**Background**

A polar research institute maps the underside of sea ice and the seabed beneath it. Towed sensors cannot go under the ice, and vehicles that need forward speed to steer cannot hold station there. The institute wants a hovering autonomous underwater vehicle that works without a tether. One will be built this year by a small subsea workshop. The workshop has no budget for moulds or dies and cannot machine a piece longer than 1.5 m. Two fitters will assemble the vehicle.

**Goals**

- Hover, turn on the spot, cruise at 1 m/s and climb at 0.3 m/s.
- Run for 8 hours at a mean electrical load of 320 W.
- Carry the institute's multibeam sonar (155 x 100 x 135 mm), velocity log (114 mm diameter, 105 mm high) and inertial unit (126 mm diameter, 160 mm long). Also carry its scanning sonar, camera, CTD probe, acoustic modem and satellite beacon.
- Map the ice on one dive and the seabed on the next. Two people must make the change on deck within 15 minutes, handling nothing over 25 kg.
- After a power failure or a leak, rise unaided, even with the leaking housing full of water.

**Constraints**

- Depth 1,500 m in salt water, IP68; air and water from -20 to 30 °C.
- At most 2.4 m long, 0.8 m wide and 0.85 m high, fittings included. For air freight no section may be longer than 1.5 m.
- At most 300 kg in air.
- The lifting point must take 5,100 N, up to 11° off upright toward the nose. The tow point must take 1,500 N, leading 30° upward.
- The ship's charger serves 43.2 V lithium-ion packs, 50.4 V when full.
- Ice must be kept out of the propellers and off the lifting point.
- Parts and labour, without the institute's instruments: under €120,000.

# The design

**What 1,500 m and eight hours ask**

At 1,500 m the sea presses with 1,025 x 9.81 x 1,500 = 15.1 MPa. The survey uses 320 W x 8 h = 2,560 Wh. The vehicle must also weigh almost nothing in water, because any excess has to be held up by thrusters all day.

**Hovering without fins**

A torpedo hull with one propeller and fins would cruise on less power, but its fins do nothing at zero speed. I use six fixed thrusters: four vertical ones near the corners of the middle section and two lengthwise ones in the tail. They give surge, heave, roll, pitch and yaw. Sideways thrust would take at least one more thruster and driver, and the brief doesn't ask for it.

For cruise I assume a drag coefficient of 0.6 on a 0.65 x 0.39 m front. Drag is 0.5 x 1,025 x 0.254 x 0.6 = 78 N, or 39 N per surge thruster. With 160 mm propeller pitch that takes 39 x 0.16 / 2π = 1.0 N·m before blade losses. The motor is rated at 2 N·m and 1,000 rpm; the rest must cover blade losses, the ice guards and the drag of the deck fittings.

For a 0.3 m/s climb I assume a coefficient of 1.2 on 1.38 m² of plan area. That gives 76 N, or 19 N per heave thruster. At 78 mm pitch this needs 0.24 N·m plus losses, against 0.45 N·m rated. Both kinds drive directly, so there is no reducer.

**Keeping the sea out of the motors**

The heave motors are flooded outrunners with potted stators and plastic bushes, so they need no seal. The larger surge motors have Hall sensors and ball bearings, and run in oil. A shaft seal facing 15 MPa would not last, so a spring and piston keep the oil just above sea pressure. Over the piston's 13 mm stroke the spring gives about 145 to 109 N on a 52 mm bore, or 0.7 to 0.5 bar. The lip seal is rated for 1 bar. The shaft runs in two 6001 bearings 100 mm apart, which also take the thrust.

**Several small dry housings, not one hull**

One tube of 300 mm diameter and 1 m length could hold everything. It encloses about 55 litres, and if half of that flooded, 28 kg of water would come in. No sensible drop weight makes up for that. I split the dry space into a computer housing, two batteries and an inertial unit housing.

Titanium would need no zinc, but the price aim rules it out. The tubes are 6061-T6, turned and hard anodised.

- **Computer tube:** 200 mm outside, 12 mm wall. Hoop stress at the bore is 2 x 15.1 x 100² / (100² - 88²) = 134 MPa. The mouth is 10.1 mm thick and reaches 157 MPa if the cap inside it is ignored. Yield is about 276 MPa. Even an endless tube of this section would buckle only at 2 x 69,000 / 0.91 x (12 / 188)³ = 39 MPa.
- **Battery tubes:** 160 mm outside, 10 mm wall, 129 MPa.

Each cap of these housings has two O-rings. Each battery holds four 43.2 V, 10.2 Ah blocks, so the pair stores 3,525 Wh and the survey uses 73 % of it. Either battery can feed the 40 A peak alone through a 50 A connector.

**A frame that weighs nothing in water**

The side plates are also the hull's skin. In 6 mm aluminium, about 0.6 m² a side, the pair would weigh 12 kg in water and need some 19 litres of extra foam. In 30 mm HDPE they float slightly, resist knocks from ice and can be routed. Each side is split at x 200 and x 1424. This respects the 1.5 m machining limit and lets nose and tail come off for freight.

On the way to -20 °C HDPE shrinks about 0.6 % more than the aluminium rails. Over the 616 mm from middle to rear bulkhead that is 3.7 mm. The plates are therefore fixed at the middle bulkhead only, and their other frame holes are slots with 4 mm of travel. Sawn aluminium profiles tie the bulkheads together and let equipment slide to its place.

**Buoyancy that survives the depth**

Ordinary foam would crush. Every block is syntactic foam of 385 kg/m³, rated for 2,000 m, and a litre lifts 0.64 kg. The blocks are routed or sawn to fill the space between housings and cables. Thirteen lead plates trim the vehicle, and all are reached from below.

An 11.1 kg steel weight hangs on a magnetic release that lets go when its supply fails. Without the weight the vehicle is an estimated 10 kg light or a little more, and still about 2 kg light with the computer housing full.

**One set of sonars for ice and seabed**

A second multibeam sonar looking up would cost more than the cage it saves, and a motor could not turn the first in place: its cage is 358 mm across the corners, and the batteries leave less than 230 mm between them. The multibeam sonar, velocity log and inertial unit share one cage, which two people lift out, turn over and lower again. Two guide pins place it, and two M8 screws that are undone from deck hold it down. The hole pitches differ front to rear, so it cannot go in end for end. Either way up, the sonar's face lies 18 mm inside the plate edges.

**Lifting and towing**

Slings on four corners would mean four hooks to catch in a swell. One M20 eye stands over the modem on four 12 mm stainless legs, inside a fluted crown that fends off ice. At 5,100 N and 11° the rear legs carry about 2,550 N each, or 23 MPa. Seen from the side, the legs' lines meet about 46 mm above and 7 mm behind the point where the strop pulls, so 1,000 x 0.046 + 5,000 x 0.007 = 81 N·m of bending remains for the four. I allow 22 N·m a leg, or 130 MPa. The total of 153 MPa is below 316's yield of 205 MPa.

The tow eye goes through an aluminium cross bar at the tail. The tow puts an estimated 70 MPa in it.

**Making one vehicle**

With no moulds, ducts, tunnels and propellers are printed in PA12, except the 208 mm surge ducts, which are turned and milled from acetal. Flat metal is laser-cut. Profiles, connectors, latches, bearings, motors and instruments are bought.

**Cables, assembly and service**

Cables run in a star from one cap of the computer housing, through the bulkhead openings and in clips under the upper rails. Their plugs pass the holes in foam and deck.

Belly, core and bow foam go in as the frame is built, before its end bulkheads close it. Mast, lifting guard, computer housing, deck foam and side plates follow. Nose and tail are built apart and spliced on. Batteries go in through side windows and are charged in place through a deck socket.

**Check against the brief**

- **Size:** met. 2,120 mm long, 700 mm wide over the pad eyes, 743 mm high over the lifting eye, within 2,400 x 800 x 850 mm.
- **Freight section:** met. The middle is 1,282 mm long with its splice strips, under the 1,500 mm allowed.
- **Mass:** met. The rated mass is 235 kg. My estimate with this foam and full ballast is 259 kg against a limit of 300 kg, and I size the lift for that. Weighing must settle it.
- **Depth and IP68:** to be tested. The tubes stay below yield by calculation, but the flat caps, weakened by their ports, still have to be calculated, and every housing needs a pressure test.
- **8 hours at 320 W, 43.2 V:** met, with 27 % in reserve at rated capacity. Capacity in the cold is to be tested. Lithium-ion cells must not be charged below 0 °C, so a cut-out in packs or charger has to be confirmed before they are charged on a cold deck.
- **Hover and turn on the spot:** met by layout; control is to be tested.
- **1 m/s and 0.3 m/s:** to be tested, since both drag coefficients are assumed and the ice guards cost thrust.
- **Instruments:** met; all have a place, with multibeam sonar, velocity log and inertial unit drawn at the brief's sizes.
- **Turning the sonars:** 15 minutes is to be tested. The cage is estimated at 22 kg, of 25 kg allowed.
- **Rising after a failure:** to be tested in water. The estimate leaves only about 2 kg of lift in the worst case.
- **Lift:** to be tested with a proof load. The legs have margin. The upper rails, which are drilled at the guard's feet and carry the pull into the frame, need a strength sum first. An M16 eye to DIN 580 is rated at 6,870 N straight and 4,905 N inclined, and at 11° only the lower figure is sure, which is short of 5,100 N. The M20 eye bears 860 kg inclined, or 860 x 9.81 = 8,437 N.
- **Tow:** to be tested. The bar has margin, at 70 MPa against 276 MPa, but the bought eye bolt has no load rating yet, and the pull-out of the bar's M6 screws from the HDPE tail plates isn't worked out.
- **-20 to 30 °C:** the frame has room to shrink; a cold soak is to be tested. From 20 to 30 °C the plates grow about 616 x 0.0015 = 0.9 mm at the rear bulkhead, which must be checked against the slots' inner ends.
- **Ice:** missed in part. Lumps over 19 mm are kept from the surge propellers, but not yet from the heave propellers. Nets cover the top of the tail and the heave outlets in the belly, and the crown guards the eye. A mesh printed in the mouth of each heave tunnel leaves 22 - 3 = 19 mm. But lumps of up to 28 mm can enter the hull at the corners of the deck foam's notch beside a tunnel, and of up to 35 mm beside the multibeam sonar. Inside, each heave duct is open to them over 252 - 210 = 42 mm above it and about 103 mm below it. Guard net round both gaps must keep them out; the model doesn't have it yet, and this holds up its release. The tail is open underneath, behind and at the cut-outs in its sides, so each surge duct has its own guard: rings at both ends, at most 18 mm apart. Behind the propellers, net with 4 mm strands at a 22 mm pitch would block a third of the jet; the rings block a fifth. The thrust that mesh and rings cost has to be measured in the speed trials.
- **Cost:** not costed. Quotes and labour must be added up against €120,000 before release. Aluminium housings, stock profiles, printed parts and a single sonar set serve it.

I accept some weak spots. The vehicle cannot move sideways, and it hangs 11° tail down. After dropping its weight it rises steeply nose up. The trim holds only for foam of this density. The zincs need regular replacement. Two faults I don't accept. The port wing block covers one of the deck foam's air vents; that vent must be moved clear of it. And ice can still gather in the open tail and starve a surge thruster of water. Guard net under the tail and over its side cut-outs has to be added to the model.

design.py (build123d, millimetres) builds the pieces and their assembly, and ends with product, the parts list, where each made piece names the folder of its shop programs. Its other words: bodies: what moves as one, the first standing still; joins: how the copies of a body hold; joints: a tree, each at 0 in the pose drawn; after: joints that move first; holds_by: the pair that keeps a setting, or hand, or load; flexible: thin and springy; stops: copies that meet at the end of a range; springs: their two ends; cables: drawn only; order: each copy with the way it comes from, and how far; show: about six seconds of the product at work; comes_out: pulls right out; yearly: how many are made in a year; spec: the ratings, loads, sizes and flows of such a product; turn: leaves its place by turning; drives: what moves each axis; balances: it walks, flies, swims or balances. Part 1 of 6:

FILE: design.py
"""A hovering autonomous underwater vehicle for polar seas. x runs aft from the nose, y across, z up."""

import math
from functools import cache

from build123d import *


# ---- Body. Places on the side plates are (x, height above MID).
LENGTH, WIDTH, TOP, BOTTOM = 2120, 650, 400, 10
PLATE, EDGE_R = 30, 5
MID, NOSE_R = (TOP + BOTTOM) / 2, (TOP - BOTTOM) / 2
OUTER, INNER = WIDTH / 2, WIDTH / 2 - PLATE
NOSE_SEAM, TAIL_SEAM = 200, 1424
BULKHEAD_X = (241, 762, 1378)
BULKHEAD_BOLTS = (-160, 0, 160)
TAB_UP, TAB_HIGH, TAB_SLOT = 95, 76, (33, 88, 8)
COLD_SLIDE = 4  # at -20 C the plates are 0.6 % shorter than the rails: they are fast at the middle bulkhead, and slide under their other screws
BULKHEAD_WINDOW_Z, SIDE_WINDOW_Y, MID_WINDOW_W, WINDOW_R = (70, 318), (110, 235), 130, 20
RELIEF_D = 11  # corner reliefs for square tabs and rails
HEAD_SINK, SMALL_HEAD_SINK = 9, 7
WASHER_T = 1.6
EDGE_BREAK = 0.3  # on the cut edges of metal that a hand meets
WASHERS, WIDE_WASHER = {4: (4.3, 9, 0.8), 6: (6.4, 12, WASHER_T), 8: (8.4, 16, WASHER_T), 10: (10.5, 20, 2)}, (8.4, 24, 2)  # bore, diameter, thickness

STRIP, STRIP_R = (58, 348, 4), 16
STRIP_HOLES_INBOARD = [(14, v) for v in (-158, -39, 39, 158)]
STRIP_HOLES_OUTBOARD = [(-14, v) for v in (-158, -39, 0, 39, 158)] + [(-18, v) for v in (-98, 98)]
BACKER, BACKER_SHIFT, BACKER_BAY = (48, 340, 6), -2, (28, 88, 98.5)  # depth, length and place of the bays between the screws

PANE_T, PANE_LAP, PANE_EDGE, PANE_GAP, WINDOW_UP = 4, 18, 8, 1.5, -20
FRONT_WINDOW, BATTERY_WINDOW = (507, 312, 256, 70), (1014, 456, 256, 12)  # centre, length, height, corner
BATTERY_PANE_PITCH = (136, 142)
PAD_EYE, PAD_EYE_HOLES, PAD_EYE_UP = (60, 42, 3), (46, 28), 145

# ---- Nose
COVER_R, COVER_T, COVER_GROOVE, COVER_PLAY, COVER_END_PLAY = 188, 3, 8, 0.3, 0.5
SONAR_SLOT_W, SONAR_SLOT_ANGLE = 76, 35
SHELF_BOLTS, TIE_BAR_AT, TIE_BAR_D = (31, 79, 144), (155, 168), 15
SHELF_X, SHELF_T, SHELF_NOTCH = (14, 172), 20, (86, 110)
NOSE_FOAM_R, NOSE_SLICE, NOSE_SLICE_GAP, NOSE_BAY = 184, 114.8, 0.7, (116, 105)  # five slices fill the room between the backing strips, less what it shrinks in the cold
FINGER_HOLE, FINGER_HOLE_AT = (16, 10), (118, 42)  # diameter, depth; angle, distance from a slice's middle
RIB_T, RIB_SCREW_X, RIB_SCREW_SINK = 12, (100, 150), 6
SCANNER_X, CAMERA_X, NOSE_CABLE_UP = 52, 68, 55
MOUNT_CHEEK, MOUNT_SCREWS, NOSE_SENSOR_PITCH = (40, 48), [(102, -30), (102, 15)], 30

# ---- Tail
TAIL_CORNER = (2080, 147)
TAIL_SLOPE = math.degrees(math.atan2(NOSE_R - TAIL_CORNER[1], TAIL_CORNER[0] - TAIL_SEAM))
CUT_BAR, CUT_X, CUT_WAIST, CUT_R = 41, (1548, 1845, 1966), 31, 6
TAIL_BAR_X, TAIL_BAR, TAIL_BAR_R, TAIL_BAR_SCREWS = 2040, (56, 25), 6, (-14, 14)
TOW_SADDLE = (40, 2, 23)  # width, thickness, depth of its legs
TAIL_BAR_POCKET, TAIL_BAR_ANODE_Y = (38, 210, 19, 145), 272  # width, length, depth, place
BEAM_X, BEAM_Z = (1544, 1724), 155
TAIL_SLICE, TAIL_FOAM_X, TAIL_FOAM_STEP, TAIL_FOAM_LIP, TAIL_VENT_X = 95, (1398, 1470, 1686, 1860), 262, 10, 1712
TAIL_FOAM_GRIP, TAIL_FOAM_CHIN, TAIL_FOAM_BELLY = 50, (1502, 18), (1588, 120)
TAIL_FOAM_KEEL, TAIL_FOAM_HEEL = 45, (1780, 1812)  # of the two middle slices, between the thrusters
NET_TIES, NET_PITCH, NET_STRAND, NET_T = (1600, 1776, 1952), 22, 4, 2
OUTLET_NET_SCREWS = (85, 80)

# ---- Rails: size, slot, lip, half cavity, its straight depth, slot depth, half floor, port
RAIL_30, RAIL_20 = (30, 8.2, 2.5, 8.25, 5, 8.5, 4.75, 6.8), (20, 6.2, 1.8, 5.5, 3.4, 6, 2.9, 4.2)
RAIL = RAIL_30[0]
UPPER_RAIL, LOWER_RAIL = (122, 350), (95, BOTTOM + RAIL / 2)
FRAME_X = (BULKHEAD_X[0] + PLATE / 2, BULKHEAD_X[2] - PLATE / 2)
UPPER_RAIL_TOP, LOWER_RAIL_TOP = UPPER_RAIL[1] + RAIL / 2, LOWER_RAIL[1] + RAIL / 2
CROSS_RAIL_Y = (LOWER_RAIL[0] + RAIL / 2, INNER)
BAY_WALL_X, BAY_WALL_W, BAY_NOTCH, BAY_WALL_TOP_SCREW = 920, 212, (110, 270), 75

# With it the vehicle weighs 259 kg, displaces 254 L, and lies level and 0.4 kg light in the sea, its centre of buoyancy 14 mm over its centre of mass.
FOAM_GAP = 0.5
COLD_GAP = 2  # beside the deck foam's ends, and under core and bow foam: the plastic frame shrinks into it in the frost
DECK_FOAM_T, DECK_NOTCH, DECK_VENT = 96, (138, 130), (12, 30, 14)  # a vent: diameter, distance from the end and from the inner face
DECK_BOLTS, DECK_BOLT_SINK, SLEEVE = ((427, 620), (905, 1181)), 16, (14, 2)
DECK_RELIEF_PAST, TONGUE_RUN_OUT = 20, 22  # the cold gap runs so far past a sleeve; the cutter's way beside a hanging block's tongue
BELLY_T, BELLY_TONGUE, OUTLET_D = 29, (5, 7.8), 110  # tongues in the rails' slots
CORE_SLICE, CORE_CHANNEL, CORE_WELLS = 63.8, (100, 275), ((160, 112), (90, 164))  # round the drop weight, and round its release
BOW_SLICE, BOW_HIP, BOW_SHOULDER, BOW_CHANNELS = 76.3, (130, 120), (165, 301), ((28, 132), (76, 353))
MAST_FOAM_X, MAST_FOAM_T, MAST_FOAM_WAY, BEACON_WELL = (442, 746), 62, 28, 46
LOWER_FOAM_X, LOWER_FOAM_T, WING_FOAM_W = (615, 705), 130, 116  # the cables cross before and behind these blocks
MODEM_FOAM = (778, 902, 32)
KEEL_PLATE, KEEL_X, KEEL_SCREW_PITCH = (270, 220, 8), 570, 220
TRIM_PLATE, TRIM_HOLE_PITCH, TRIM_PITCH, TRIM_STACKS, TAIL_PLATE_Y = (40, 156, 8), 100, 44, 6, 170
ANODE, ANODE_GRIP, MAST_ANODE_X, BUTTON_ANODE = (28, 60, 20), 10.5, 475, (19, 12, 8)  # a button's flats, height and stud
# Once the drop weight is gone the vehicle is 10.3 kg light, and still 2.0 kg with the computer housing full of water
DROP_WEIGHT, DROP_AT, RELEASE, RELEASE_SCREW_Y = (105, 150, 90), (838, 12), (65, 38), 20
RELEASE_BRACKET, BRACKET_BOLT_DROP = (100, 50, 8, 70), 28  # legs, thickness, width

# ---- Pressure housings, 6061-T6 for 1500 m
HOUSING_Z, SADDLE_PITCH, SADDLE_SCREW, SADDLE_T = 192, 72, 55, 30
COMPUTER_X, COMPUTER_Y, COMPUTER_D = 510, (-292, 188), 200
COMPUTER_BORE, COMPUTER_FLANGE, COMPUTER_SPIGOT, COMPUTER_GROOVES, CAP_SCREW_IN, COMPUTER_MOUTH = 176, 12, 32, (15, 23), 8, 12
BATTERY_X, BATTERY_Y, BATTERY_TUBE, INS_TUBE = 1026, 202, 364, 304
TUBE_D, COLLAR_D, COLLAR_W, CAP_FLANGE = 160, 176, 26, 12
TUBE_BORE, CAP_SPIGOT, CAP_GROOVES, COLLAR_BREAK = 140, 22, (4, 12), 0.5
SEAL_STEP, SEAL_PLAY, SEAL_LEAD, GROOVE_DEPTH, GROOVE_W, SEAL_CORD = 2, 0.08, 0.9, 2.8, 4.6, 3.5
JACK_R, COMPUTER_JACK_R = 80, 94.5  # two M5 screws, run in here, press a cap off its tube
LATCH_ANGLES, LATCH_W, LATCH_FOOT, LATCH_BAND_W, LATCH_BAND_Z = (30, 150, 270), 20, 1.2, 9, (1, -20)
BAND, BAND_EYE, SADDLE_BAR = (16, 0.8), 5, (2 * SADDLE_PITCH + SADDLE_T, 14, 3)
COMPUTER_CRADLE, BATTERY_CRADLE, INS_CRADLE = 44, 10, 35  # a battery is lifted out of its shallow cradle and through its window
LINER_GROOVE, COMPUTER_LINER_ARC, BATTERY_LINER_ARC = (18, 5, 25), 70, 36  # width, depth and diameter of the round ends; degrees
LINER_FOOT, LINER_RIB = 2, (10, 6)  # thickness; width, and height over the groove's floor
COMPUTER_SADDLE_Y = BATTERY_Y - SADDLE_SCREW
CROSS_RAIL_X = [x + s * SADDLE_PITCH for x in (COMPUTER_X, BATTERY_X) for s in (-1, 1)]
PORT_RINGS, PLUG_LENGTH, PLUG_WAY = ((68, 14, 180 / 14), (34, 6, 30)), 46, 22  # radius, count, first angle; a plug passes a hole of PLUG_WAY
ELBOW_UP, ELBOW_REACH = 16.5, 32  # of an angled plug
POWER_THREAD, POWER_NECK, POWER_FLATS, POWER_SLEEVE, POWER_PLUG_LENGTH, POWER_PLUG_WAY = 20, 16, 27, 32, 54, 36  # of a 50 A connector
POWER_ELBOW_UP, POWER_ELBOW_REACH, POWER_CABLE_D, POWER_CORE_D = 15, 50, 13, 4.5  # a core is 6 mm2
BATTERY_PORT, BATTERY_VENT, BATTERY_ANODE, COMPUTER_ANODE_AT = (0, 40), (0, -36), (45, 0), (86, 360 / 7)
INS_PORTS, INS_VENT, INS_ANODE, INS_SCREW_R = [(0, 30), (-20, -12), (20, -12)], (45, 30), (-45, 30), 56
INS_BOSS_D, INS_DOWEL, INS_DOWEL_IN, INS_BASE_SCREW_R, INS_WEB = 130, (6, 16), 10, 25, 30
INS_SLOT = (8, 6.1)  # of each pair of dowels one stands in a slot, and sets only the angle
JUNCTION, JUNCTION_AT = (60, 26, 18), (0, -42)

# ---- Inside the batteries
BATTERY_VOLTS, CELL_PITCH, CELL_BLOCK, CELL_BLOCKS, CELL_FLATS = 43.2, 19, 68, 4, 120
PACK_PLATE_T, SPACER, PACK_ROD, PACK_ROD_IN, ROD_SLEEVE = 8, 6, 308, 14, (8.4, 12)
PACK_BOARD, PACK_BOARD_SCREWS, PACK_BOARD_HOLE = (92, 76), (82, 66), 20
PACK_INPUTS, PACK_OUTPUT = [(-36, y) for y in (-23, -8, 8, 23)], (28, -26)
MONITOR, MONITOR_AT = (30, 16, 8), (0, -54)

# ---- Inside the computer housing; x along the tray from the connector cap
TRAY, TRAY_NOTCH, TRAY_SLOT, TRAY_BRACKET_Y = (380, 150, 10), 20, (216, 16, 120), 51
TRAY_RING_T, TRAY_RING_SCREW_Y, TRAY_RING_SINK, BOARD_T, BOARD_R, EAR = 10, 60, 4, 1.6, 3, (8, 3)
FUSE_BOARD_AT, FUSE_BOARD, FUSE_BOARD_SCREWS = (143, 0), (120, 130), (110, 120)
FUSE_INPUTS, FUSE_CONTACTOR, FUSE_HOTEL = [(-42, 42), (-42, 20)], (-28, -14), (-14, 57)
FUSE_OUTPUTS = [(48, 18 * k - 45) for k in range(6)]
WATCH_BOARD_AT, WATCH_BOARD, WATCH_BOARD_SCREWS = (275, 40), (80, 56), (71, 47)
WATCH_PLUGS = {"supply": (-22, 21), "stop": (-8, 21), "coil": (6, 21), "leak": (20, 21), "serial": (0, -21), "release": (-22, -20)}
CONTACTOR, DRIVER, CONVERTER, COMPUTER, HUB = (36, 40, 34), (56, 36, 16), (56, 58, 16), (100, 62, 24), (100, 60, 20)
CONTACTOR_AT, HUB_AT, CONVERTER_AT, COMPUTER_AT = (56, 21), (295, -44), (275, 38), (295, -34)
IDEAL_DIODES, CHARGE_DIODES, PRECHARGER, SHUNT, RADIO = (36, 36, 14), (22, 24, 12), (40, 20, 16), (44, 20, 18), (56, 32, 16)
IDEAL_DIODES_AT, CHARGE_DIODES_AT, PRECHARGER_AT, SHUNT_AT, RADIO_Y = (56, -20), (58, -56), (262, -1), (330, -1), 55
FAN, FAN_AT, FAN_SCREWS = (50, 15, 46), (343, 42), (40, 40)  # side, height, bore
DRIVER_AT = [(x, y) for x in (84, 164) for y in (-46, 0, 46)]
PROBE, LEAK_PROBE_Y = (16, 18, 6), -66

# ---- Sensor unit, about its own centre
CAGE_X, CAGE, CAGE_PLATE_T = 1149, (378, 210, 290), 5
CAGE_RISE = 18  # its centre stands so far over its lug bars: either way up, the multibeam's face lies that far inside the side plates' edges
CAGE_RAIL = RAIL_20[0]
CAGE_RAIL_Y, CAGE_RAIL_Z, CAGE_RAIL_LENGTH = (CAGE[1] - CAGE_RAIL) / 2, (-135, -45, 135), CAGE[0] - 2 * CAGE_PLATE_T
CAGE_WINDOW, GUSSET, GUSSET_HOLE = (150, 240, 12), (28, 18, 5), 18
CAGE_SHELF, CAGE_SHELF_X, CAGE_SHELF_SCREW = (300, 5), 5, 125
CAGE_SHELF_TOP = CAGE_RAIL_Z[1] - CAGE_RAIL / 2
INS_AT, INS_SADDLE_X, INS_SADDLE_SCREW = (15, 57), (-25, 70), 68
MULTIBEAM_X, MULTIBEAM, MULTIBEAM_HEAD, MULTIBEAM_SCREWS = -62, (155, 100, 85), 50, (120, 70)
DVL_X, DVL_D, DVL_H, DVL_SCREW_R = 102, 114, 105, 40
LUG_BAR, LUG_SCREW_Y, REST_BAR, REST_SCREW_Y = (22, 20, 186), 85, (22, 30), 88
HOLD_X, HOLD_Y, HOLD_DOWN = 201, (60, 45), (12, 145, 40)  # unlike pitches, so that the cage won't go in end for end; a screw's flats, stem and shank
CAGE_LIFT, CAGE_DOWEL, DOWEL_IN, CAGE_FLOOR_T = 450, (8, 34), 14, 5

# ---- Heave thrusters, about the middle of their foot
HEAVE_X, HEAVE_Y, HEAVE_Z, HEAVE_BOLT = (326, 1293), 230, 185, 33
TUNNEL_D, TUNNEL_BORE, TUNNEL_Z, TUNNEL_BOLT_Z = 120, 110, (252, 402), 311
TUNNEL_MESH = (3, 6, 4)  # against ice: width and height of its strands, depth below the mouth
HEAVE_DUCT_D, HEAVE_DUCT_BORE, HEAVE_DUCT_Z, HEAVE_PROP_D, FOOT = 100, 88, (-42, 25), 86, (86, 22)
HEAVE_HUB, HEAVE_POST_D, HEAVE_STATOR, HEAVE_BELL = (40, 15), 14, (30, -11, 11), (38, -17, 13)
HEAVE_CONE_SCREW, HEAVE_PROP_SCREW, HEAVE_LEAD, BUSH_D = 14, 12, 12, 8

# ---- Surge thrusters, z aft from the front of the body
SURGE_AT, SURGE_D, SURGE_PROP_D = (1692, 175, 215), 64, 178
SURGE_DUCT_D, SURGE_DUCT_BORE, SURGE_DUCT_Z, SURGE_FACE, SURGE_STRUT = 208, 182, (265, 378), 273, (20, 8)
DUCT_LIP, DUCT_LAND, DUCT_TAIL = (4, 8), 45, 3  # width and length of the round lips, end of the straight, thickness at the tail
INLET_GAPS = ((SURGE_DUCT_D / 2, 73.5), (70.5, 52.5), (49.5, SURGE_D / 2))  # outer and inner radii, between rings that keep the ice out
OUTLET_GAPS, OUTLET_STRUT = ((90, 73.5), (70.5, 52.5), (49.5, 31.5), (28.5, 11)), (16, 4)  # depth and width; 3 mm clear of the shaft's end
SURGE_BORE, SURGE_JOINTS, SURGE_SPIGOT, SURGE_SCREW_IN = 52, (120, 260), 21, 7
SURGE_GROOVE, SURGE_MOUTH = (14, 4.15, 47), (53.6, 10.5)  # distance from the joint, width, root; diameter, depth
SURGE_FLOOR, PISTON_Z, SURGE_PORT_Z, OIL_WAY_R = 6, (66, 86), 131, 18
PISTON_ROOT, PISTON_REGISTER, PISTON_ROD_IN, SEA_INLET_D = 46.8, (41.6, 5), 12, 8  # its O-ring is squeezed only 12 %, so that it slides
BLEED_AT, SURGE_ANODE_AT = (266.5, 45), (133, 29.5)  # z and angle; z and radius
SEA_DRAINS = (21.8, 6, 30)  # radius, count, first angle
SURGE_BEARINGS, BEARING_6001, SURGE_STATOR_Z, SURGE_SEAL = (139, 239), (12, 28, 8), (160, 220), (22, 7)
SURGE_BOSS_D, SURGE_DUCT_SCREW_R, SURGE_HUB, SURGE_SHAFT_END = 40, 26, (310, 346), 359
SURGE_ROTOR_BORE, SURGE_SEAT_D, SURGE_PIN_Z, DRIVE_PIN, END_PLAY = 16, 10, 314, (4, 24), 0.3
JOURNAL_D, SEAL_LAND_D, HUB_SHOULDER = 12.01, 11.9, SURGE_HUB[0] - WASHERS[10][2]  # k5 for the bearings, h11 under the seal
CLAMP, CLAMP_SCREW_Y, CLAMP_SINK, CLAMP_SLIT = (108, 45, 60), 41, 7.5, 2

# ---- On deck
DECK_PLATE_T, DECK_PLATE_W = 6, 2 * UPPER_RAIL[0] + RAIL - 2
DECK_Z = UPPER_RAIL_TOP + DECK_PLATE_T
MAST_PLATE_X, MAST_SCREWS, MAST_WINDOW = (262, 746), (290, 660), (300, 22, 84)
FIN_AT, FIN_RAKE, FIN_CHORD, FIN_THICK, FIN_HIGH, FIN_DROP, FIN_TOP_R = (364, 450), 20, 152, 46, 216, 5, 14
FIN_SCREW_AT = (30, 12)
FIN_WALL, FIN_PLAY, FIN_SPIGOT, FIN_DRAIN, AERIAL = 3, 0.3, 48, (18, 58), (84, 24, 150)  # the drain's diameter and place
FIN_FOOT, FIN_FOOT_X, FIN_FOOT_SCREWS, FIN_FOOT_BEVEL = (176, 60, 36), 354, (150, 40), 6
BEACON_AT, BEACON_D, BEACON_TOP = (567, 0), 48, 664
GAUGE_AT, TRANSDUCER_AT, SWITCH_AT = (490, -42), (665, -40), (712, 35)
MAIN_SWITCH_AT, SOCKET_AT = (718, TRANSDUCER_AT[1]), (594, 48)
FLANGE_T, FLANGE_RIM, GLAND = 4, 6, (16, 14)  # of the small units on deck
GUARD_X, GUARD_TOP, GUARD_CAP = 848, 672, (120, 8)
LEG_D, LEG_FOOT_X, LEG_SPREAD, GUARD_FOOT, GUARD_BOLT = 12, (715, 945), 32, (60, 28, 10), 21  # straight legs that aim at the eye, and so are pulled, not bent
GUARD_SLEEVE, GUARD_BACKER_T = (8.4, 11), 6
GUARD_RING_D, GUARD_RING_Z, GUARD_HOOP_Z = 8, 600, 465
CROWN, CROWN_WALL, CROWN_FLUTES, CROWN_SLOT, CROWN_NOTCH, CROWN_SCREW_R = (112, 132, 67), 8, 10, (11, 40), 4, 32
MODEM_D, MODEM_Z, MODEM_FOOT_D, MODEM_SCREW_R, MODEM_PLATE_X = 170, (403, 578), 116, 45, (779, 935, 976)
MODEM_PLATE_SCREW_X = (800, 855)
SENSOR_LEAD_AT, GROMMET = (918, 40), (14, 28, 23.5, 3)  # a grommet's bore, flange, barb and their thickness
LEAD_CLIP_X, LEAD_CLIP, LEAD_CLIP_PITCH, LEAD_CLIP_UP, SENSOR_LEAD_D = (1050, 1110, 1170), (14, 26, 22), 11, 17, 8
CTD_AT, CTD_D, CTD_Z, CTD_TIES = (672, -256), 52, (75, 298), (160, 260)
CABLE_LANE, POWER_LANE, ENTRY_BOOT = 268, 286, 16
HOLDER_X, TAIL_HOLDER_Y, HOLDER_DROP, HOLDER_LOOP = (465, 560, 870, 1080, 1230), 1.5 * TAIL_SLICE, 27, 14

PITCH = {3: 0.5, 4: 0.7, 5: 0.8, 6: 1, 8: 1.25, 10: 1.5, 12: 1.75, 16: 2, 20: 2.5}
TAP_DRILL = {3: 2.5, 4: 3.3, 5: 4.2, 6: 5, 8: 6.8, 10: 8.5, 12: 10.2, 20: 17.5}
CLEAR = {3: 3.4, 4: 4.5, 5: 5.5, 6: 6.6, 8: 9, 10: 10.5, 20: 20.5}
SIDES = (-1, 1)
AFT, FORE, UP, DOWN = (1, 0, 0), (-1, 0, 0), (0, 0, 1), (0, 0, -1)
STANDING, HANGING = (Align.CENTER, Align.CENTER, Align.MIN), (Align.CENTER, Align.CENTER, Align.MAX)


# ======== Places and features that many pieces share

def facing(point, way, x_dir=None):
    """A place whose z points along way."""
    return Location(Plane(origin=point, z_dir=way, x_dir=x_dir))


def polar(r, angle):
    return r * math.cos(math.radians(angle)), r * math.sin(math.radians(angle))


def circle_of(r, count, first=0):
    return [polar(r, first + 360 * k / count) for k in range(count)]


def corners(w, h, x=0, y=0):
    return [(x + a * w / 2, y + b * h / 2) for a in SIDES for b in SIDES]


def slices(count, thick):
    return [(k - (count - 1) / 2) * thick for k in range(count)]


def on_top(points, z):
    return [Pos(x, y, z) for x, y in points]


def beneath(points, z):
    return [facing((x, y, z), DOWN) for x, y in points]


def radial(r, z, angles):
    return [facing((*polar(r, a), z), (*polar(1, a), 0), UP) for a in angles]


def rod(d, z0, z1, points=((0, 0),), mode=Mode.ADD):
    with Locations(*on_top(points, min(z0, z1))):
        Cylinder(d / 2, abs(z1 - z0), align=STANDING, mode=mode)


def block(xs, ys, zs, mode=Mode.ADD):
    with Locations((sum(xs) / 2, sum(ys) / 2, sum(zs) / 2)):
        Box(*(abs(b - a) for a, b in (xs, ys, zs)), mode=mode)


def drilled(places, d, depth):
    with Locations(*places):
        Cylinder(d / 2, depth, align=HANGING, mode=Mode.SUBTRACT)


def tapped(places, d, screw_in):
    """Blind threads for screws that go screw_in deep."""
    thread = math.ceil(screw_in + 1.5 * PITCH[d])
    drilled(places, d, thread)
    drilled(places, TAP_DRILL[d], thread + math.ceil(2 * PITCH[d]))


def for_inserts(places, d):
    """Holes for heat-set inserts, which are two diameters long."""
    drilled(places, d + 1, 2 * d + 2)


def counterbored(places, d, head_d, sink, depth):
    drilled(places, head_d, sink)
    drilled(places, CLEAR[d], depth)


def for_washers(places, d, sink, depth):
    """Counterbores in plastic, where a washer lies under the head."""
    counterbored(places, d, WASHERS[d][1] + 1, sink + WASHER_T, depth)


def countersunk(places, d, depth, hole=None, over=0):
    """over: the cone starts so far above a curved face."""
    head, hole = 2.24 * d + 2 * over, hole or CLEAR[d]
    drilled(places, hole, depth)
    with Locations(*[place * Pos(0, 0, over) for place in places]):
        Cone(hole / 2, head / 2, (head - hole) / 2, align=HANGING, mode=Mode.SUBTRACT)


def turn(profile, mode=Mode.ADD):
    """Revolves (radius, z) points about z."""
    with BuildSketch(Plane.XZ) as section:
        Polygon(*profile, align=None)
    revolve(section.sketch, Axis.Z, mode=mode)


def rounded(w, h, r, points=((0, 0),), plane=Plane.XY):
    with BuildSketch(plane) as shape:
        with Locations(*points):
            RectangleRounded(w, h, r)
    return shape.sketch


def near(vertices, points):
    return [v for v in vertices if any(math.dist((v.X, v.Y), p) < 0.01 for p in points)]


def face_edges(part, heights, keep=lambda edge: True):
    """The edges that lie flat at these heights."""
    return [e for e in part.edges() if e.bounding_box().size.Z < 1e-3 and any(abs(e.center().Z - z) < 1e-3 for z in heights) and keep(e)]


# ======== Side plates: the outer face is z = 0

def pane_screws(window):
    _, w, h, r = window
    a, b = w / 2 - PANE_EDGE, h / 2 - PANE_EDGE
    if window == FRONT_WINDOW:
        bend = r - PANE_EDGE
        return [(a, 0), (-a, 0), (0, b), (0, -b)] + corners(*(2 * (v - bend + polar(bend, 45)[0]) for v in (a, b)))
    return [(k * BATTERY_PANE_PITCH[0], s * b) for k in (-1, 0, 1) for s in SIDES] + corners(2 * a, BATTERY_PANE_PITCH[1])


def strip_holes(seam, inboard, holes):
    return [(seam + inboard * u, v) for u, v in holes]


FRAME_BOLTS = [(x, v) for x in BULKHEAD_X for v in BULKHEAD_BOLTS] + [(x, LOWER_RAIL[1] - MID) for x in CROSS_RAIL_X]
FOAM_BOLTS = [(x, UPPER_RAIL[1] - MID) for bay in DECK_BOLTS for x in bay]
DUCT_BOLTS = [(x + k * end * HEAVE_BOLT, HEAVE_Z - MID) for x, end in zip(HEAVE_X, SIDES) for k in (0, 1)]
TUNNEL_BOLTS = [(x + s * HEAVE_BOLT, TUNNEL_BOLT_Z - MID) for x in HEAVE_X for s in SIDES]
PANE_SCREWS = [(w[0] + u, WINDOW_UP + v) for w in (FRONT_WINDOW, BATTERY_WINDOW) for u, v in pane_screws(w)]
PAD_EYE_SCREWS = [p for x in HEAVE_X for p in corners(*PAD_EYE_HOLES, x, PAD_EYE_UP)]
NOSE_BOLTS = [(x, 0) for x in SHELF_BOLTS] + [(TIE_BAR_AT[0], s * TIE_BAR_AT[1]) for s in SIDES]
BEAM_BOLTS = [(x + s * RAIL / 2, BEAM_Z - MID) for x in BEAM_X for s in SIDES]
NET_SCREW_Y = HEAVE_Y + OUTLET_NET_SCREWS[1]
SLOT_HEADS = (WASHERS[8][1] + 1, HEAD_SINK), (20, DECK_BOLT_SINK)


def slide(x):
    """How far a plate's hole is drawn out, away from the middle bulkhead."""
    return 0 if x == BULKHEAD_X[1] else math.copysign(COLD_SLIDE, x - BULKHEAD_X[1])


def slotted(points, head_d, sink):
    """Counterbored slots for M8 screws and their washers."""
    for d, depth in ((head_d, sink + WASHER_T), (CLEAR[8], PLATE)):
        with BuildSketch() as slots:
            with Locations(*[(x + slide(x) / 2, v) for x, v in points]):
                SlotCenterToCenter(COLD_SLIDE, d)
        extrude(slots.sketch, -depth, mode=Mode.SUBTRACT)


def middle_plate(side):
    with BuildPart() as plate:
        block((NOSE_SEAM, TAIL_SEAM), (-NOSE_R, NOSE_R), (-PLATE, 0))
        fillet(plate.edges().filter_by(Axis.X), EDGE_R)
        for x, w, h, r in (FRONT_WINDOW, BATTERY_WINDOW):
            extrude(rounded(w, h, r, [(x, WINDOW_UP)]), -PANE_T, mode=Mode.SUBTRACT)
            extrude(rounded(w - 2 * PANE_LAP, h - 2 * PANE_LAP, max(r - PANE_LAP, 10), [(x, WINDOW_UP)]), -PLATE, mode=Mode.SUBTRACT)
        for x in BULKHEAD_X:
            extrude(rounded(TAB_SLOT[0] + abs(slide(x)), *TAB_SLOT[1:], [(x + slide(x) / 2, s * TAB_UP) for s in SIDES]), -PLATE, mode=Mode.SUBTRACT)
        for_washers(on_top([(BULKHEAD_X[1], v) for v in BULKHEAD_BOLTS], 0), 8, HEAD_SINK, PLATE)
        slotted([(x, v) for x, v in FRAME_BOLTS if slide(x)], *SLOT_HEADS[0])
        slotted(FOAM_BOLTS, *SLOT_HEADS[1])
        for_washers(on_top(DUCT_BOLTS + TUNNEL_BOLTS, 0), 6, SMALL_HEAD_SINK, PLATE)
        drilled(on_top(strip_holes(NOSE_SEAM, 1, STRIP_HOLES_INBOARD) + strip_holes(TAIL_SEAM, -1, STRIP_HOLES_INBOARD), 0), CLEAR[6], PLATE)
        tapped(on_top(PANE_SCREWS, -PANE_T), 4, 12)
        tapped(on_top(PAD_EYE_SCREWS, 0), 5, 17)
        tapped([facing((x + s * OUTLET_NET_SCREWS[0], -NOSE_R, NET_SCREW_Y - OUTER), (0, -1, 0)) for x in HEAVE_X for s in SIDES], 5, 14)
        if side > 0:
            mirror(about=Plane.XZ, mode=Mode.REPLACE)
    return plate.part


@cache
def make_port_plate():
    return middle_plate(-1)


@cache
def make_starboard_plate():
    return middle_plate(1)


def nose_band(r_out, r_in):
    """The nose's outline at r_out, less that at r_in; both run straight on to the seam."""
    with BuildSketch() as band:
        for r, mode in ((r_out, Mode.ADD), (r_in, Mode.SUBTRACT)):
            if r:
                with Locations((NOSE_R + LENGTH / 2, 0)):
                    SlotCenterToCenter(LENGTH, 2 * r, mode=mode)
        with Locations((NOSE_SEAM, 0)):
            Rectangle(LENGTH, TOP, align=(Align.MAX, Align.CENTER), mode=Mode.INTERSECT)
    return band.sketch


@cache
def make_nose_plate():
    with BuildPart() as plate:
        extrude(nose_band(NOSE_R, 0), PLATE, dir=DOWN)
        fillet(face_edges(plate, (0, -PLATE), lambda e: e.center().X < NOSE_SEAM - 1), EDGE_R)
        extrude(Pos(0, 0, -PLATE) * nose_band(COVER_R + COVER_PLAY, COVER_R - COVER_T - COVER_PLAY), COVER_GROOVE, dir=UP, mode=Mode.SUBTRACT)
        for_washers(on_top(NOSE_BOLTS, 0), 8, HEAD_SINK, PLATE)
        drilled(on_top(strip_holes(NOSE_SEAM, 1, STRIP_HOLES_OUTBOARD), 0), CLEAR[6], PLATE)
    return plate.part


def tail_edge(x):
    """Height of the tail plate's edge above MID."""
    return NOSE_R - (x - TAIL_SEAM) * math.tan(math.radians(TAIL_SLOPE))


def tail_plate(side):
    tip, knee, rear = CUT_X
    with BuildPart() as plate:
        with BuildSketch() as outline:
            with BuildLine():
                Polyline(TAIL_CORNER, (TAIL_SEAM, NOSE_R), (TAIL_SEAM, -NOSE_R), (TAIL_CORNER[0], -TAIL_CORNER[1]))
                ThreePointArc((TAIL_CORNER[0], -TAIL_CORNER[1]), (LENGTH, 0), TAIL_CORNER)
            make_face()
            fillet(outline.vertices().filter_by_position(Axis.X, rear, LENGTH), 12)
            for s in SIDES:
                Polygon((tip, s * (tail_edge(tip) - CUT_BAR)), (knee, s * CUT_WAIST), (rear, s * CUT_WAIST), (rear, s * (tail_edge(rear) - CUT_BAR)), align=None, mode=Mode.SUBTRACT)
            fillet(outline.vertices().filter_by_position(Axis.X, tip - 1, rear + 1), CUT_R)
        extrude(amount=PLATE, dir=DOWN)
        fillet(face_edges(plate, (0, -PLATE), lambda e: e.center().X > TAIL_SEAM + 1), EDGE_R)
        for s in SIDES:
            seat = Pos(TAIL_BAR_X, s * tail_edge(TAIL_BAR_X)) * Rot(0, 0, -s * TAIL_SLOPE)
            extrude(seat * rounded(TAIL_BAR[0] + 0.4, 2 * TAIL_BAR[1], TAIL_BAR_R - 0.5), PLATE, dir=DOWN, mode=Mode.SUBTRACT)
            tapped([seat * facing((u, -s * TAIL_BAR[1], -PLATE / 2), (0, s, 0)) for u in TAIL_BAR_SCREWS], 6, 17)
        for_washers(on_top(BEAM_BOLTS, 0), 8, HEAD_SINK, PLATE)
        drilled(on_top(strip_holes(TAIL_SEAM, -1, STRIP_HOLES_OUTBOARD), 0), CLEAR[6], PLATE)
        if side > 0:
            mirror(about=Plane.XZ, mode=Mode.REPLACE)
    return plate.part


@cache
def make_port_tail_plate():
    return tail_plate(-1)


@cache
def make_starboard_tail_plate():
    return tail_plate(1)


@cache
def make_splice_strip():
    with BuildPart() as strip:
        extrude(rounded(*STRIP[:2], STRIP_R), STRIP[2])
        countersunk(on_top(STRIP_HOLES_INBOARD + STRIP_HOLES_OUTBOARD, STRIP[2]), 5, STRIP[2], hole=5.8)
    return strip.part


@cache
def make_backing_strip():
    with BuildPart() as strip:
        extrude(rounded(*BACKER[:2], 6, [(BACKER_SHIFT, 0)]), BACKER[2])
        extrude(rounded(2 * BACKER_BAY[0], BACKER_BAY[1], 10, [(BACKER_SHIFT + BACKER[0] / 2, s * BACKER_BAY[2]) for s in SIDES]), BACKER[2], mode=Mode.SUBTRACT)
        drilled(on_top(STRIP_HOLES_INBOARD + STRIP_HOLES_OUTBOARD, BACKER[2]), 5, BACKER[2])
    return strip.part


def pane(window):
    _, w, h, r = window
    with BuildPart() as sheet:
        extrude(rounded(w - 2 * PANE_GAP, h - 2 * PANE_GAP, r - PANE_GAP), PANE_T)
        drilled(on_top(pane_screws(window), PANE_T), 6.4, PANE_T)  # wide holes: in the cold the plate shrinks more than the pane
    return sheet.part


@cache
def make_front_pane():
    return pane(FRONT_WINDOW)


@cache
def make_battery_pane():
    return pane(BATTERY_WINDOW)


# ======== Bulkheads: x across the vehicle, y its height, z along it

def bulkhead(end):
    """end: -1 the front one, 1 the rear one, 0 the middle one, which the rails pass through."""
    rails = [(s * y, z) for s in SIDES for y, z in (UPPER_RAIL, LOWER_RAIL)]
    window_z, window_h = sum(BULKHEAD_WINDOW_Z) / 2, BULKHEAD_WINDOW_Z[1] - BULKHEAD_WINDOW_Z[0]
    relief = RELIEF_D * 0.6
    with BuildPart() as wall:
        with BuildSketch():
            with Locations((0, MID)):
                Rectangle(2 * INNER, 2 * NOSE_R)
            for s in SIDES:
                with Locations((0, MID + s * TAB_UP)):
                    Rectangle(WIDTH, TAB_HIGH)
                with Locations(*corners(2 * INNER, TAB_HIGH + RELIEF_D, 0, MID + s * TAB_UP)):
                    Circle(RELIEF_D / 2, mode=Mode.SUBTRACT)
            with Locations(*[(s * sum(SIDE_WINDOW_Y) / 2, window_z) for s in SIDES]):
                RectangleRounded(SIDE_WINDOW_Y[1] - SIDE_WINDOW_Y[0], window_h, WINDOW_R, mode=Mode.SUBTRACT)
            with Locations((0, window_z)):
                RectangleRounded(MID_WINDOW_W, window_h, WINDOW_R, mode=Mode.SUBTRACT)
            if not end:
                with Locations(*[(y, z - 0.5 * (z == LOWER_RAIL[1])) for y, z in rails]):  # it stands on the lower rails
                    Rectangle(RAIL + 1, RAIL + 1, mode=Mode.SUBTRACT)
                with Locations(*[p for rail in rails for p in corners(RAIL - relief, RAIL - relief, *rail) if p[1] > LOWER_RAIL[1]]):
                    Circle(RELIEF_D / 2, mode=Mode.SUBTRACT)
        extrude(amount=PLATE / 2, both=True)
        tapped([facing((s * INNER, MID + v, 0), (s, 0, 0)) for s in SIDES for v in BULKHEAD_BOLTS], 8, 19)
        if end:
            outside = [facing((y, z, end * PLATE / 2), (0, 0, end)) for y, z in rails]
            if end > 0:
                outside += on_top([(s * REST_SCREW_Y, REST_Z) for s in SIDES], PLATE / 2)
            for_washers(outside, 8, HEAD_SINK, PLATE)
            tapped([facing((s * (HEAVE_Y - OUTLET_NET_SCREWS[1]), BOTTOM, 0), (0, -1, 0)) for s in SIDES], 5, 14)
        else:
            for_washers(on_top([(CTD_AT[1], z) for z in CTD_TIES], PLATE / 2), 6, SMALL_HEAD_SINK, PLATE)
            tapped([facing((s * LOWER_RAIL[0], LOWER_RAIL_TOP, 0), (0, -1, 0)) for s in SIDES], 8, 19)
    return wall.part


REST_Z = MID - LUG_BAR[1] / 2 - REST_BAR[1] / 2
BRACKET_TOP = DROP_AT[1] + DROP_WEIGHT[2] + RELEASE[1] + RELEASE_BRACKET[2]
BRACKET_BOLTS = [(s * RELEASE_SCREW_Y, BRACKET_TOP - BRACKET_BOLT_DROP) for s in SIDES]


@cache
def make_front_bulkhead():
    return bulkhead(-1)


@cache
def make_middle_bulkhead():
    return bulkhead(0)


@cache
def make_rear_bulkhead():
    return bulkhead(1)


@cache
def make_bay_wall():
    """Closes the sensor bay, and ties the lifting guard's seat to the lower rails. The sensor lead rises in its notch, clear of the cage."""
    w, floor = BAY_NOTCH
    with BuildPart() as wall:
        block((-BAY_WALL_W / 2, BAY_WALL_W / 2), (LOWER_RAIL_TOP, UPPER_RAIL_TOP), (-PLATE / 2, PLATE / 2))
        extrude(rounded(w, 2 * (UPPER_RAIL_TOP - floor), WINDOW_R, [(0, UPPER_RAIL_TOP)]), PLATE, both=True, mode=Mode.SUBTRACT)
        drilled(on_top(BRACKET_BOLTS, PLATE / 2), CLEAR[8], PLATE)
        for_washers(beneath([(s * REST_SCREW_Y, REST_Z) for s in SIDES], -PLATE / 2), 8, HEAD_SINK, PLATE)
        tapped([facing((s * LOWER_RAIL[0], LOWER_RAIL_TOP, 0), (0, -1, 0)) for s in SIDES], 8, 19)
        tapped([facing((s * BAY_WALL_TOP_SCREW, UPPER_RAIL_TOP, 0), (0, 1, 0)) for s in SIDES], 8, 24)
    return wall.part


# ======== Slotted rails, along z

def rail_section(profile, cells=1):
    size, slot, lip, cavity, straight, depth, floor, port = profile
    half = [(slot / 2, -1), (slot / 2, lip), (cavity, lip), (cavity, straight), (floor, depth)]
    tee = [(u, size / 2 - v) for u, v in half + [(-u, v) for u, v in reversed(half)]]
    centres = [(k - (cells - 1) / 2) * size for k in range(cells)]
    mouths = [Pos(x, 0) * Rot(0, 0, a) for x in centres for a in (0, 180)] + [Pos(centres[0], 0) * Rot(0, 0, 90), Pos(centres[-1], 0) * Rot(0, 0, 270)]
    with BuildSketch() as section:
        RectangleRounded(cells * size, size, 1.5)
        with Locations(*mouths):
            Polygon(*tee, align=None, mode=Mode.SUBTRACT)
        with Locations(*[(x, 0) for x in centres]):
            Circle(port / 2, mode=Mode.SUBTRACT)
        if cells > 1:
            RectangleRounded(size * 0.3, size - 2 * lip, 1.5, mode=Mode.SUBTRACT)
    return section.sketch


def rail(profile, z0, z1, thread, screw_in, cells=1):
    """A length of profile with its ports tapped at both ends."""
    ports = [((k - (cells - 1) / 2) * profile[0], 0) for k in range(cells)]
    extrude(Pos(0, 0, z0) * rail_section(profile, cells), z1 - z0, dir=UP)
    drilled(on_top(ports, z1) + beneath(ports, z0), thread, screw_in + 3)


@cache
def make_upper_rail():
    with BuildPart() as bar:
        rail(RAIL_30, *FRAME_X, 8, 19)
        drilled([facing((0, RAIL / 2, x + s * GUARD_BOLT), (0, 1, 0)) for x in LEG_FOOT_X for s in SIDES], GUARD_SLEEVE[1] + 0.2, RAIL)
    return bar.part


def lower_rail(side):
    with BuildPart() as bar:
        rail(RAIL_30, *FRAME_X, 8, 19)
        inboard = [facing((-side * RAIL / 2, 0, x), (-side, 0, 0)) for x in CROSS_RAIL_X]
        counterbored(inboard + [facing((0, -RAIL / 2, x), (0, -1, 0)) for x in (BULKHEAD_X[1], BAY_WALL_X)], 8, 14, HEAD_SINK, RAIL)
    return bar.part


@cache
def make_port_lower_rail():
    return lower_rail(-1)


@cache
def make_starboard_lower_rail():
    return lower_rail(1)


@cache
def make_cross_rail():
    with BuildPart() as bar:
        rail(RAIL_30, *CROSS_RAIL_Y, 8, 19)
        counterbored([facing((0, -RAIL / 2, BATTERY_Y + s * SADDLE_SCREW), (0, -1, 0)) for s in SIDES], 8, 14, HEAD_SINK, RAIL)
    return bar.part


@cache
def make_tail_beam():
    with BuildPart() as bar:
        rail(RAIL_30, -INNER, INNER, 8, 19, cells=2)
    return bar.part


# ======== Nose and tail

@cache
def make_nose_cover():
    half = INNER + COVER_GROOVE - COVER_END_PLAY
    with BuildPart() as cover:
        extrude(nose_band(COVER_R, COVER_R - COVER_T), half, both=True)
        with BuildSketch():
            reach = [(NOSE_R + u, v) for u, v in (polar(2 * NOSE_R, 180 + s * SONAR_SLOT_ANGLE) for s in SIDES)]
            Polygon((NOSE_R, 0), *reach, align=None)
        extrude(amount=SONAR_SLOT_W / 2, both=True, mode=Mode.SUBTRACT)
    return cover.part


RIB_Y = (SHELF_NOTCH[1] + RIB_T) / 2
RIB_SCREWS = [(x, s * RIB_Y) for s in SIDES for x in RIB_SCREW_X]


def nose_quarter(aft):
    """The room between shelf and cover, notched for a tie bar."""
    angle = math.degrees(math.atan2(TIE_BAR_AT[1], TIE_BAR_AT[0] - NOSE_R))
    with BuildSketch() as quarter:
        with Locations((2 * NOSE_R, 0)):
            SlotCenterToCenter(2 * NOSE_R, 2 * NOSE_FOAM_R)
        with Locations((0, SHELF_T / 2)):
            Rectangle(aft, NOSE_R, align=Align.MIN, mode=Mode.INTERSECT)
        with Locations(Pos(*TIE_BAR_AT) * Rot(0, 0, angle) * Pos(TIE_BAR_D, 0)):
            SlotCenterToCenter(2 * TIE_BAR_D, TIE_BAR_D + FOAM_GAP, mode=Mode.SUBTRACT)
    return quarter.sketch


@cache
def make_nose_rib():
    """Lines the sonar's bay under the shelf, and backs the cover against ice."""
    with BuildPart() as rib:
        extrude(nose_quarter(SHELF_X[1]), RIB_T / 2, both=True)
        tapped([facing((x, SHELF_T / 2, 0), (0, -1, 0)) for x in RIB_SCREW_X], 5, 16)
    return rib.part


@cache
def make_nose_shelf():
    with BuildPart() as shelf:
        block(SHELF_X, (-INNER, INNER), (-SHELF_T / 2, SHELF_T / 2))
        extrude(rounded(2 * SHELF_NOTCH[0], SHELF_NOTCH[1], 6), SHELF_T, both=True, mode=Mode.SUBTRACT)
        tapped([facing((x, s * INNER, 0), (0, s, 0)) for x in SHELF_BOLTS for s in SIDES], 8, 19)
        tapped(on_top(MOUNT_SCREWS, SHELF_T / 2), 5, 10)
        counterbored(on_top(RIB_SCREWS, SHELF_T / 2), 5, 10, RIB_SCREW_SINK, SHELF_T)
    return shelf.part


@cache
def make_tie_bar():
    with BuildPart() as bar:
        rod(TIE_BAR_D, -INNER, INNER)
        tapped([Pos(0, 0, INNER), facing((0, 0, -INNER), DOWN)], 8, 19)
    return bar.part


@cache
def make_nose_mount():
    """Carries the scanning sonar in front of the shelf, and the camera under it."""
    y0, y1 = MOUNT_CHEEK
    with BuildPart() as mount:
        block((SCANNER_X - 24, SHELF_NOTCH[0] - 1), MOUNT_CHEEK, (-40, 24))
        block((CAMERA_X - 26, CAMERA_X + 26), (20, y1), (-NOSE_CABLE_UP - 12, -NOSE_CABLE_UP + 20))
        block((SCANNER_X + 18, NOSE_BAY[0] - 3), MOUNT_CHEEK, (SHELF_T / 2, 24))
        block((SHELF_NOTCH[0] + 3, NOSE_BAY[0] - 3), (-y0, y1), (SHELF_T / 2, SHELF_T / 2 + 6))
        drilled(on_top(MOUNT_SCREWS, SHELF_T / 2 + 6), CLEAR[5], 6)
        drilled([facing((SCANNER_X + s * NOSE_SENSOR_PITCH / 2, y1, 0), (0, 1, 0)) for s in SIDES], CLEAR[5], y1 - y0)
        counterbored([facing((CAMERA_X + s * NOSE_SENSOR_PITCH / 2, y1, -NOSE_CABLE_UP), (0, 1, 0)) for s in SIDES], 5, 10, 18, y1)
    return mount.part


TAIL_BAR_HOLES = [(u, s * (OUTER - PLATE / 2)) for u in TAIL_BAR_SCREWS for s in SIDES]
TAIL_BAR_ANODES = beneath([(0, s * TAIL_BAR_ANODE_Y) for s in SIDES], -TAIL_BAR[1])


def tail_bar(tow):
    """The upper one takes the tow. It is aluminium, solid at the eye and at its ends and hollow underneath between them; 1500 N make 70 MPa in it."""
    w, length, depth, y = TAIL_BAR_POCKET
    with BuildPart() as bar:
        Box(TAIL_BAR[0], WIDTH, TAIL_BAR[1], align=HANGING)
        fillet(bar.edges().filter_by(Axis.Y), TAIL_BAR_R)
        for_washers(on_top(TAIL_BAR_HOLES, 0), 6, SMALL_HEAD_SINK, TAIL_BAR[1])
        if tow:
            chamfer(bar.faces().filter_by(Plane.XZ).edges(), EDGE_BREAK)
            drilled([facing((TAIL_BAR[0] / 2, 0, -TAIL_BAR[1] / 2), AFT)], CLEAR[10], TAIL_BAR[0])
            extrude(rounded(w, length, 12, [(0, s * y) for s in SIDES], Plane.XY.offset(-TAIL_BAR[1])), depth, mode=Mode.SUBTRACT)
            tapped(TAIL_BAR_ANODES, 5, BUTTON_ANODE[2])
    return bar.part


@cache
def make_upper_tail_bar():
    return tail_bar(True)


@cache
def make_lower_tail_bar():
    return tail_bar(False)


@cache
def make_tow_saddle():
    """Straddles the upper tail bar, and spreads the pull of the tow eye and its nut."""
    w, t, leg = TOW_SADDLE
    with BuildPart() as strap:
        with BuildSketch(Plane.XZ):
            with Locations((0, -leg)):
                RectangleRounded(TAIL_BAR[0] + 2 * t, 2 * (leg + t), 2 * t)
                RectangleRounded(TAIL_BAR[0], 2 * leg, t, mode=Mode.SUBTRACT)
                Rectangle(2 * TAIL_BAR[0], 2 * leg, align=(Align.CENTER, Align.MIN), mode=Mode.INTERSECT)
        extrude(amount=w / 2, both=True)
        drilled([facing((TAIL_BAR[0], 0, -TAIL_BAR[1] / 2), AFT)], CLEAR[10], 2 * TAIL_BAR[0])
    return strap.part


# ======== Buoyancy blocks

def nose_foam(middle):
    """One slice of the block on the nose's shelf. The middle slice leaves room for the sonar."""
    aft, (angle, apart) = FRAME_X[0] - PLATE - COLD_SLIDE, FINGER_HOLE_AT
    with BuildPart() as foam:
        extrude(nose_quarter(aft), NOSE_SLICE / 2, both=True)
        drilled([Pos(NOSE_R, 0) * place for s in SIDES for place in radial(NOSE_FOAM_R, s * apart, [angle])], *FINGER_HOLE)
        if middle:
            extrude(rounded(2 * NOSE_BAY[0], 2 * NOSE_BAY[1], 12), NOSE_SLICE, both=True, mode=Mode.SUBTRACT)
            drilled([facing((aft, NOSE_CABLE_UP, 0), AFT)], PLUG_WAY, aft - NOSE_BAY[0])
    return foam.part


@cache
def make_nose_foam():
    return nose_foam(False)


@cache
def make_middle_nose_foam():
    return nose_foam(True)


DECK_FOAM_Y = (UPPER_RAIL[0] + RAIL / 2, INNER)

def deck_foam(bay):
    """Lies between two bulkheads, notched round a tunnel, and meets the side plate only between its sleeves; turned over, it serves the other side."""
    x0, x1 = BULKHEAD_X[bay] + PLATE / 2 + FOAM_GAP, BULKHEAD_X[bay + 1] - PLATE / 2 - FOAM_GAP
    with BuildPart() as foam:
        block((x0, x1), DECK_FOAM_Y, (-DECK_FOAM_T / 2, DECK_FOAM_T / 2))
        extrude(rounded(2 * DECK_NOTCH[0], 2 * DECK_NOTCH[1], 12, [(FRAME_X[bay], INNER)]), DECK_FOAM_T, both=True, mode=Mode.SUBTRACT)
        for end, x in zip((x0, x1), DECK_BOLTS[bay]):
            extrude(rounded(2 * (abs(x - end) + DECK_RELIEF_PAST), PLATE, 12, [(end, INNER - COLD_GAP + PLATE / 2)]), DECK_FOAM_T, both=True, mode=Mode.SUBTRACT)
        drilled([facing((x, INNER, 0), (0, 1, 0)) for x in DECK_BOLTS[bay]], SLEEVE[0] + 0.5, INNER - DECK_FOAM_Y[0])
        drilled(on_top([(x, DECK_FOAM_Y[0] + DECK_VENT[2]) for x in (x0 + DECK_VENT[1], x1 - DECK_VENT[1])], DECK_FOAM_T / 2), DECK_VENT[0], DECK_FOAM_T)
    return foam.part


@cache
def make_front_deck_foam():
    return deck_foam(0)


@cache
def make_rear_deck_foam():
    return deck_foam(1)


def sleeve(z0, z1):
    """Takes a screw's pull through the foam."""
    with BuildPart() as tube:
        rod(SLEEVE[0], z0, z1)
        rod(SLEEVE[0] - 2 * SLEEVE[1], z0, z1, mode=Mode.SUBTRACT)
    return tube.part


@cache
def make_sleeve():
    return sleeve(*DECK_FOAM_Y)


def belly_foam(x0, x1, outlet=None):
    """A panel between two cross members; its tongues lie in the slots of those that are rails."""
    tongue, thick = BELLY_TONGUE
    ends = [(x + way * ((PLATE if x in BULKHEAD_X else RAIL) / 2 + FOAM_GAP), 0 if x in BULKHEAD_X else tongue) for x, way in ((x0, 1), (x1, -1))]
    y0, y1 = CROSS_RAIL_Y[0] + FOAM_GAP, INNER - FOAM_GAP
    with BuildPart() as foam:
        block([x for x, _ in ends], (y0, y1), (-BELLY_T / 2, BELLY_T / 2))
        block((ends[0][0] - ends[0][1], ends[1][0] + ends[1][1]), (y0 - tongue, y1), (-thick / 2, thick / 2))
        if outlet:
            rod(OUTLET_D, -BELLY_T, BELLY_T, [(outlet, HEAVE_Y)], Mode.SUBTRACT)
    return foam.part


@cache
def make_front_outlet_foam():
    return belly_foam(BULKHEAD_X[0], CROSS_RAIL_X[0], HEAVE_X[0])


@cache
def make_saddle_bay_foam():
    return belly_foam(-SADDLE_PITCH, SADDLE_PITCH)


@cache
def make_front_belly_foam():
    return belly_foam(CROSS_RAIL_X[1], BULKHEAD_X[1])


@cache
def make_rear_belly_foam():
    return belly_foam(BULKHEAD_X[1], CROSS_RAIL_X[2])


@cache
def make_rear_outlet_foam():
    return belly_foam(CROSS_RAIL_X[3], BULKHEAD_X[2], HEAVE_X[1])


@cache
def make_keel_foam():
    """Slides in from the bow, and ends short of the first cross rail's screws."""
    xs, half = (FRAME_X[0] + FOAM_GAP, CROSS_RAIL_X[0] - 7), LOWER_RAIL[0] - RAIL / 2 - FOAM_GAP
    tongue, thick = BELLY_TONGUE
    with BuildPart() as foam:
        block(xs, (-half, half), (-BELLY_T / 2, BELLY_T / 2))
        block(xs, (-half - tongue, half + tongue), (-thick / 2, thick / 2))
    return foam.part


CORE_HALF, CORE_FOOT = UPPER_RAIL[0] - RAIL / 2 - FOAM_GAP, LOWER_RAIL_TOP + COLD_GAP


def hanging_tongues(t):
    """The block hangs in the upper rails' inner slots, and its foot stays clear of the lower rails."""
    half, thick, level = CORE_HALF + RAIL_30[5], BELLY_TONGUE[1], UPPER_RAIL[1]
    block((-half, half), (level - thick / 2, level + thick / 2), (0, t))
    rod(TONGUE_RUN_OUT, 0, t, [(y, level + z) for y, z in corners(2 * CORE_HALF, thick + TONGUE_RUN_OUT)], Mode.SUBTRACT)


@cache
def make_core_foam():
    """Fills the room under the modem; the cables pass in its channel, and the drop weight hangs in its well."""
    w, floor = CORE_CHANNEL
    with BuildPart() as foam:
        block((-CORE_HALF, CORE_HALF), (CORE_FOOT, UPPER_RAIL_TOP - FOAM_GAP), (0, CORE_SLICE))
        hanging_tongues(CORE_SLICE)
        extrude(rounded(w, 2 * (UPPER_RAIL_TOP - floor), WINDOW_R, [(0, UPPER_RAIL_TOP)]), CORE_SLICE, mode=Mode.SUBTRACT)
        for wide, roof in CORE_WELLS:
            extrude(rounded(wide, 2 * roof, 11), CORE_SLICE, mode=Mode.SUBTRACT)
    return foam.part


@cache
def make_bow_foam():
    """Fills the room before the computer housing. The leads to nose and aerial pass in its channel, and the fin drains into it; under its hips a key reaches the housing's bands."""
    (narrow, hip), (wide, shoulder) = BOW_HIP, BOW_SHOULDER
    with BuildPart() as foam:
        with BuildSketch() as outline:
            side = [(narrow, CORE_FOOT), BOW_HIP, (wide, hip + wide - narrow), BOW_SHOULDER, (CORE_HALF, shoulder), (CORE_HALF, UPPER_RAIL_TOP - FOAM_GAP)]
            Polygon(*side, *[(-y, z) for y, z in reversed(side)], align=None)
            fillet(near(outline.vertices(), [(s * y, z) for s in SIDES for y, z in (BOW_HIP, (CORE_HALF, shoulder))]), 11)
        extrude(amount=BOW_SLICE)
        hanging_tongues(BOW_SLICE)
        for w, floor in BOW_CHANNELS:
            extrude(rounded(w, 2 * (UPPER_RAIL_TOP - floor), 11, [(0, UPPER_RAIL_TOP)]), BOW_SLICE, mode=Mode.SUBTRACT)
    return foam.part


@cache
def make_mast_foam():
    """Bonded under the mast plate, z = 0. The deck units' plugs pass through its slots and its hole."""
    front, rear = MAST_FOAM_X
    with BuildPart() as foam:
        block(MAST_FOAM_X, (-CORE_HALF, CORE_HALF), (-MAST_FOAM_T, 0))
        with BuildSketch():
            for (x, y), edge in ((GAUGE_AT, front), (TRANSDUCER_AT, rear), (SWITCH_AT, rear)):
                with Locations((edge, y)):
                    SlotCenterToCenter(2 * abs(edge - x), MAST_FOAM_WAY)
        extrude(amount=-MAST_FOAM_T, mode=Mode.SUBTRACT)
        drilled(on_top([BEACON_AT], 0), BEACON_WELL, MAST_FOAM_T)
        drilled(on_top([SOCKET_AT], 0), POWER_PLUG_WAY, MAST_FOAM_T)
    return foam.part


@cache
def make_lower_mast_foam():
    """Bonded under the mast foam, behind the computer housing."""
    with BuildPart() as foam:
        block(LOWER_FOAM_X, (-CORE_HALF, CORE_HALF), (-LOWER_FOAM_T, 0))
    return foam.part


WING_FOAM = (LOWER_FOAM_X[1] - LOWER_FOAM_X[0], WING_FOAM_W, LOWER_FOAM_T)


@cache
def make_wing_foam():
    """Bonded under the front deck foam; to port it lies lengthwise, beside the CTD."""
    with BuildPart() as foam:
        Box(*WING_FOAM, align=HANGING)
    return foam.part


MODEM_PLATE_SCREWS = [(x, s * UPPER_RAIL[0]) for x in MODEM_PLATE_SCREW_X for s in SIDES]


@cache
def make_modem_foam():
    """Lies round the modem's foot, flush with the deck."""
    x0, x1, t = MODEM_FOAM
    with BuildPart() as foam:
        block((x0, x1), (FOAM_GAP - DECK_FOAM_Y[0], DECK_FOAM_Y[0] - FOAM_GAP), (0, t))
        with BuildSketch():
            with Locations((GUARD_X + MODEM_FOOT_D / 2, 0)):
                SlotCenterToCenter(MODEM_FOOT_D, MODEM_FOOT_D + 2 * FOAM_GAP)
        extrude(amount=t, mode=Mode.SUBTRACT)
        drilled(on_top(MODEM_PLATE_SCREWS, t), 14, t)
    return foam.part


BEAM_TOP, TAIL_FOAM_BOLT_X = BEAM_Z + RAIL / 2, BEAM_X[0] + RAIL / 2
TAIL_LEAD_Z = BEAM_Z - RAIL / 2 - HOLDER_DROP
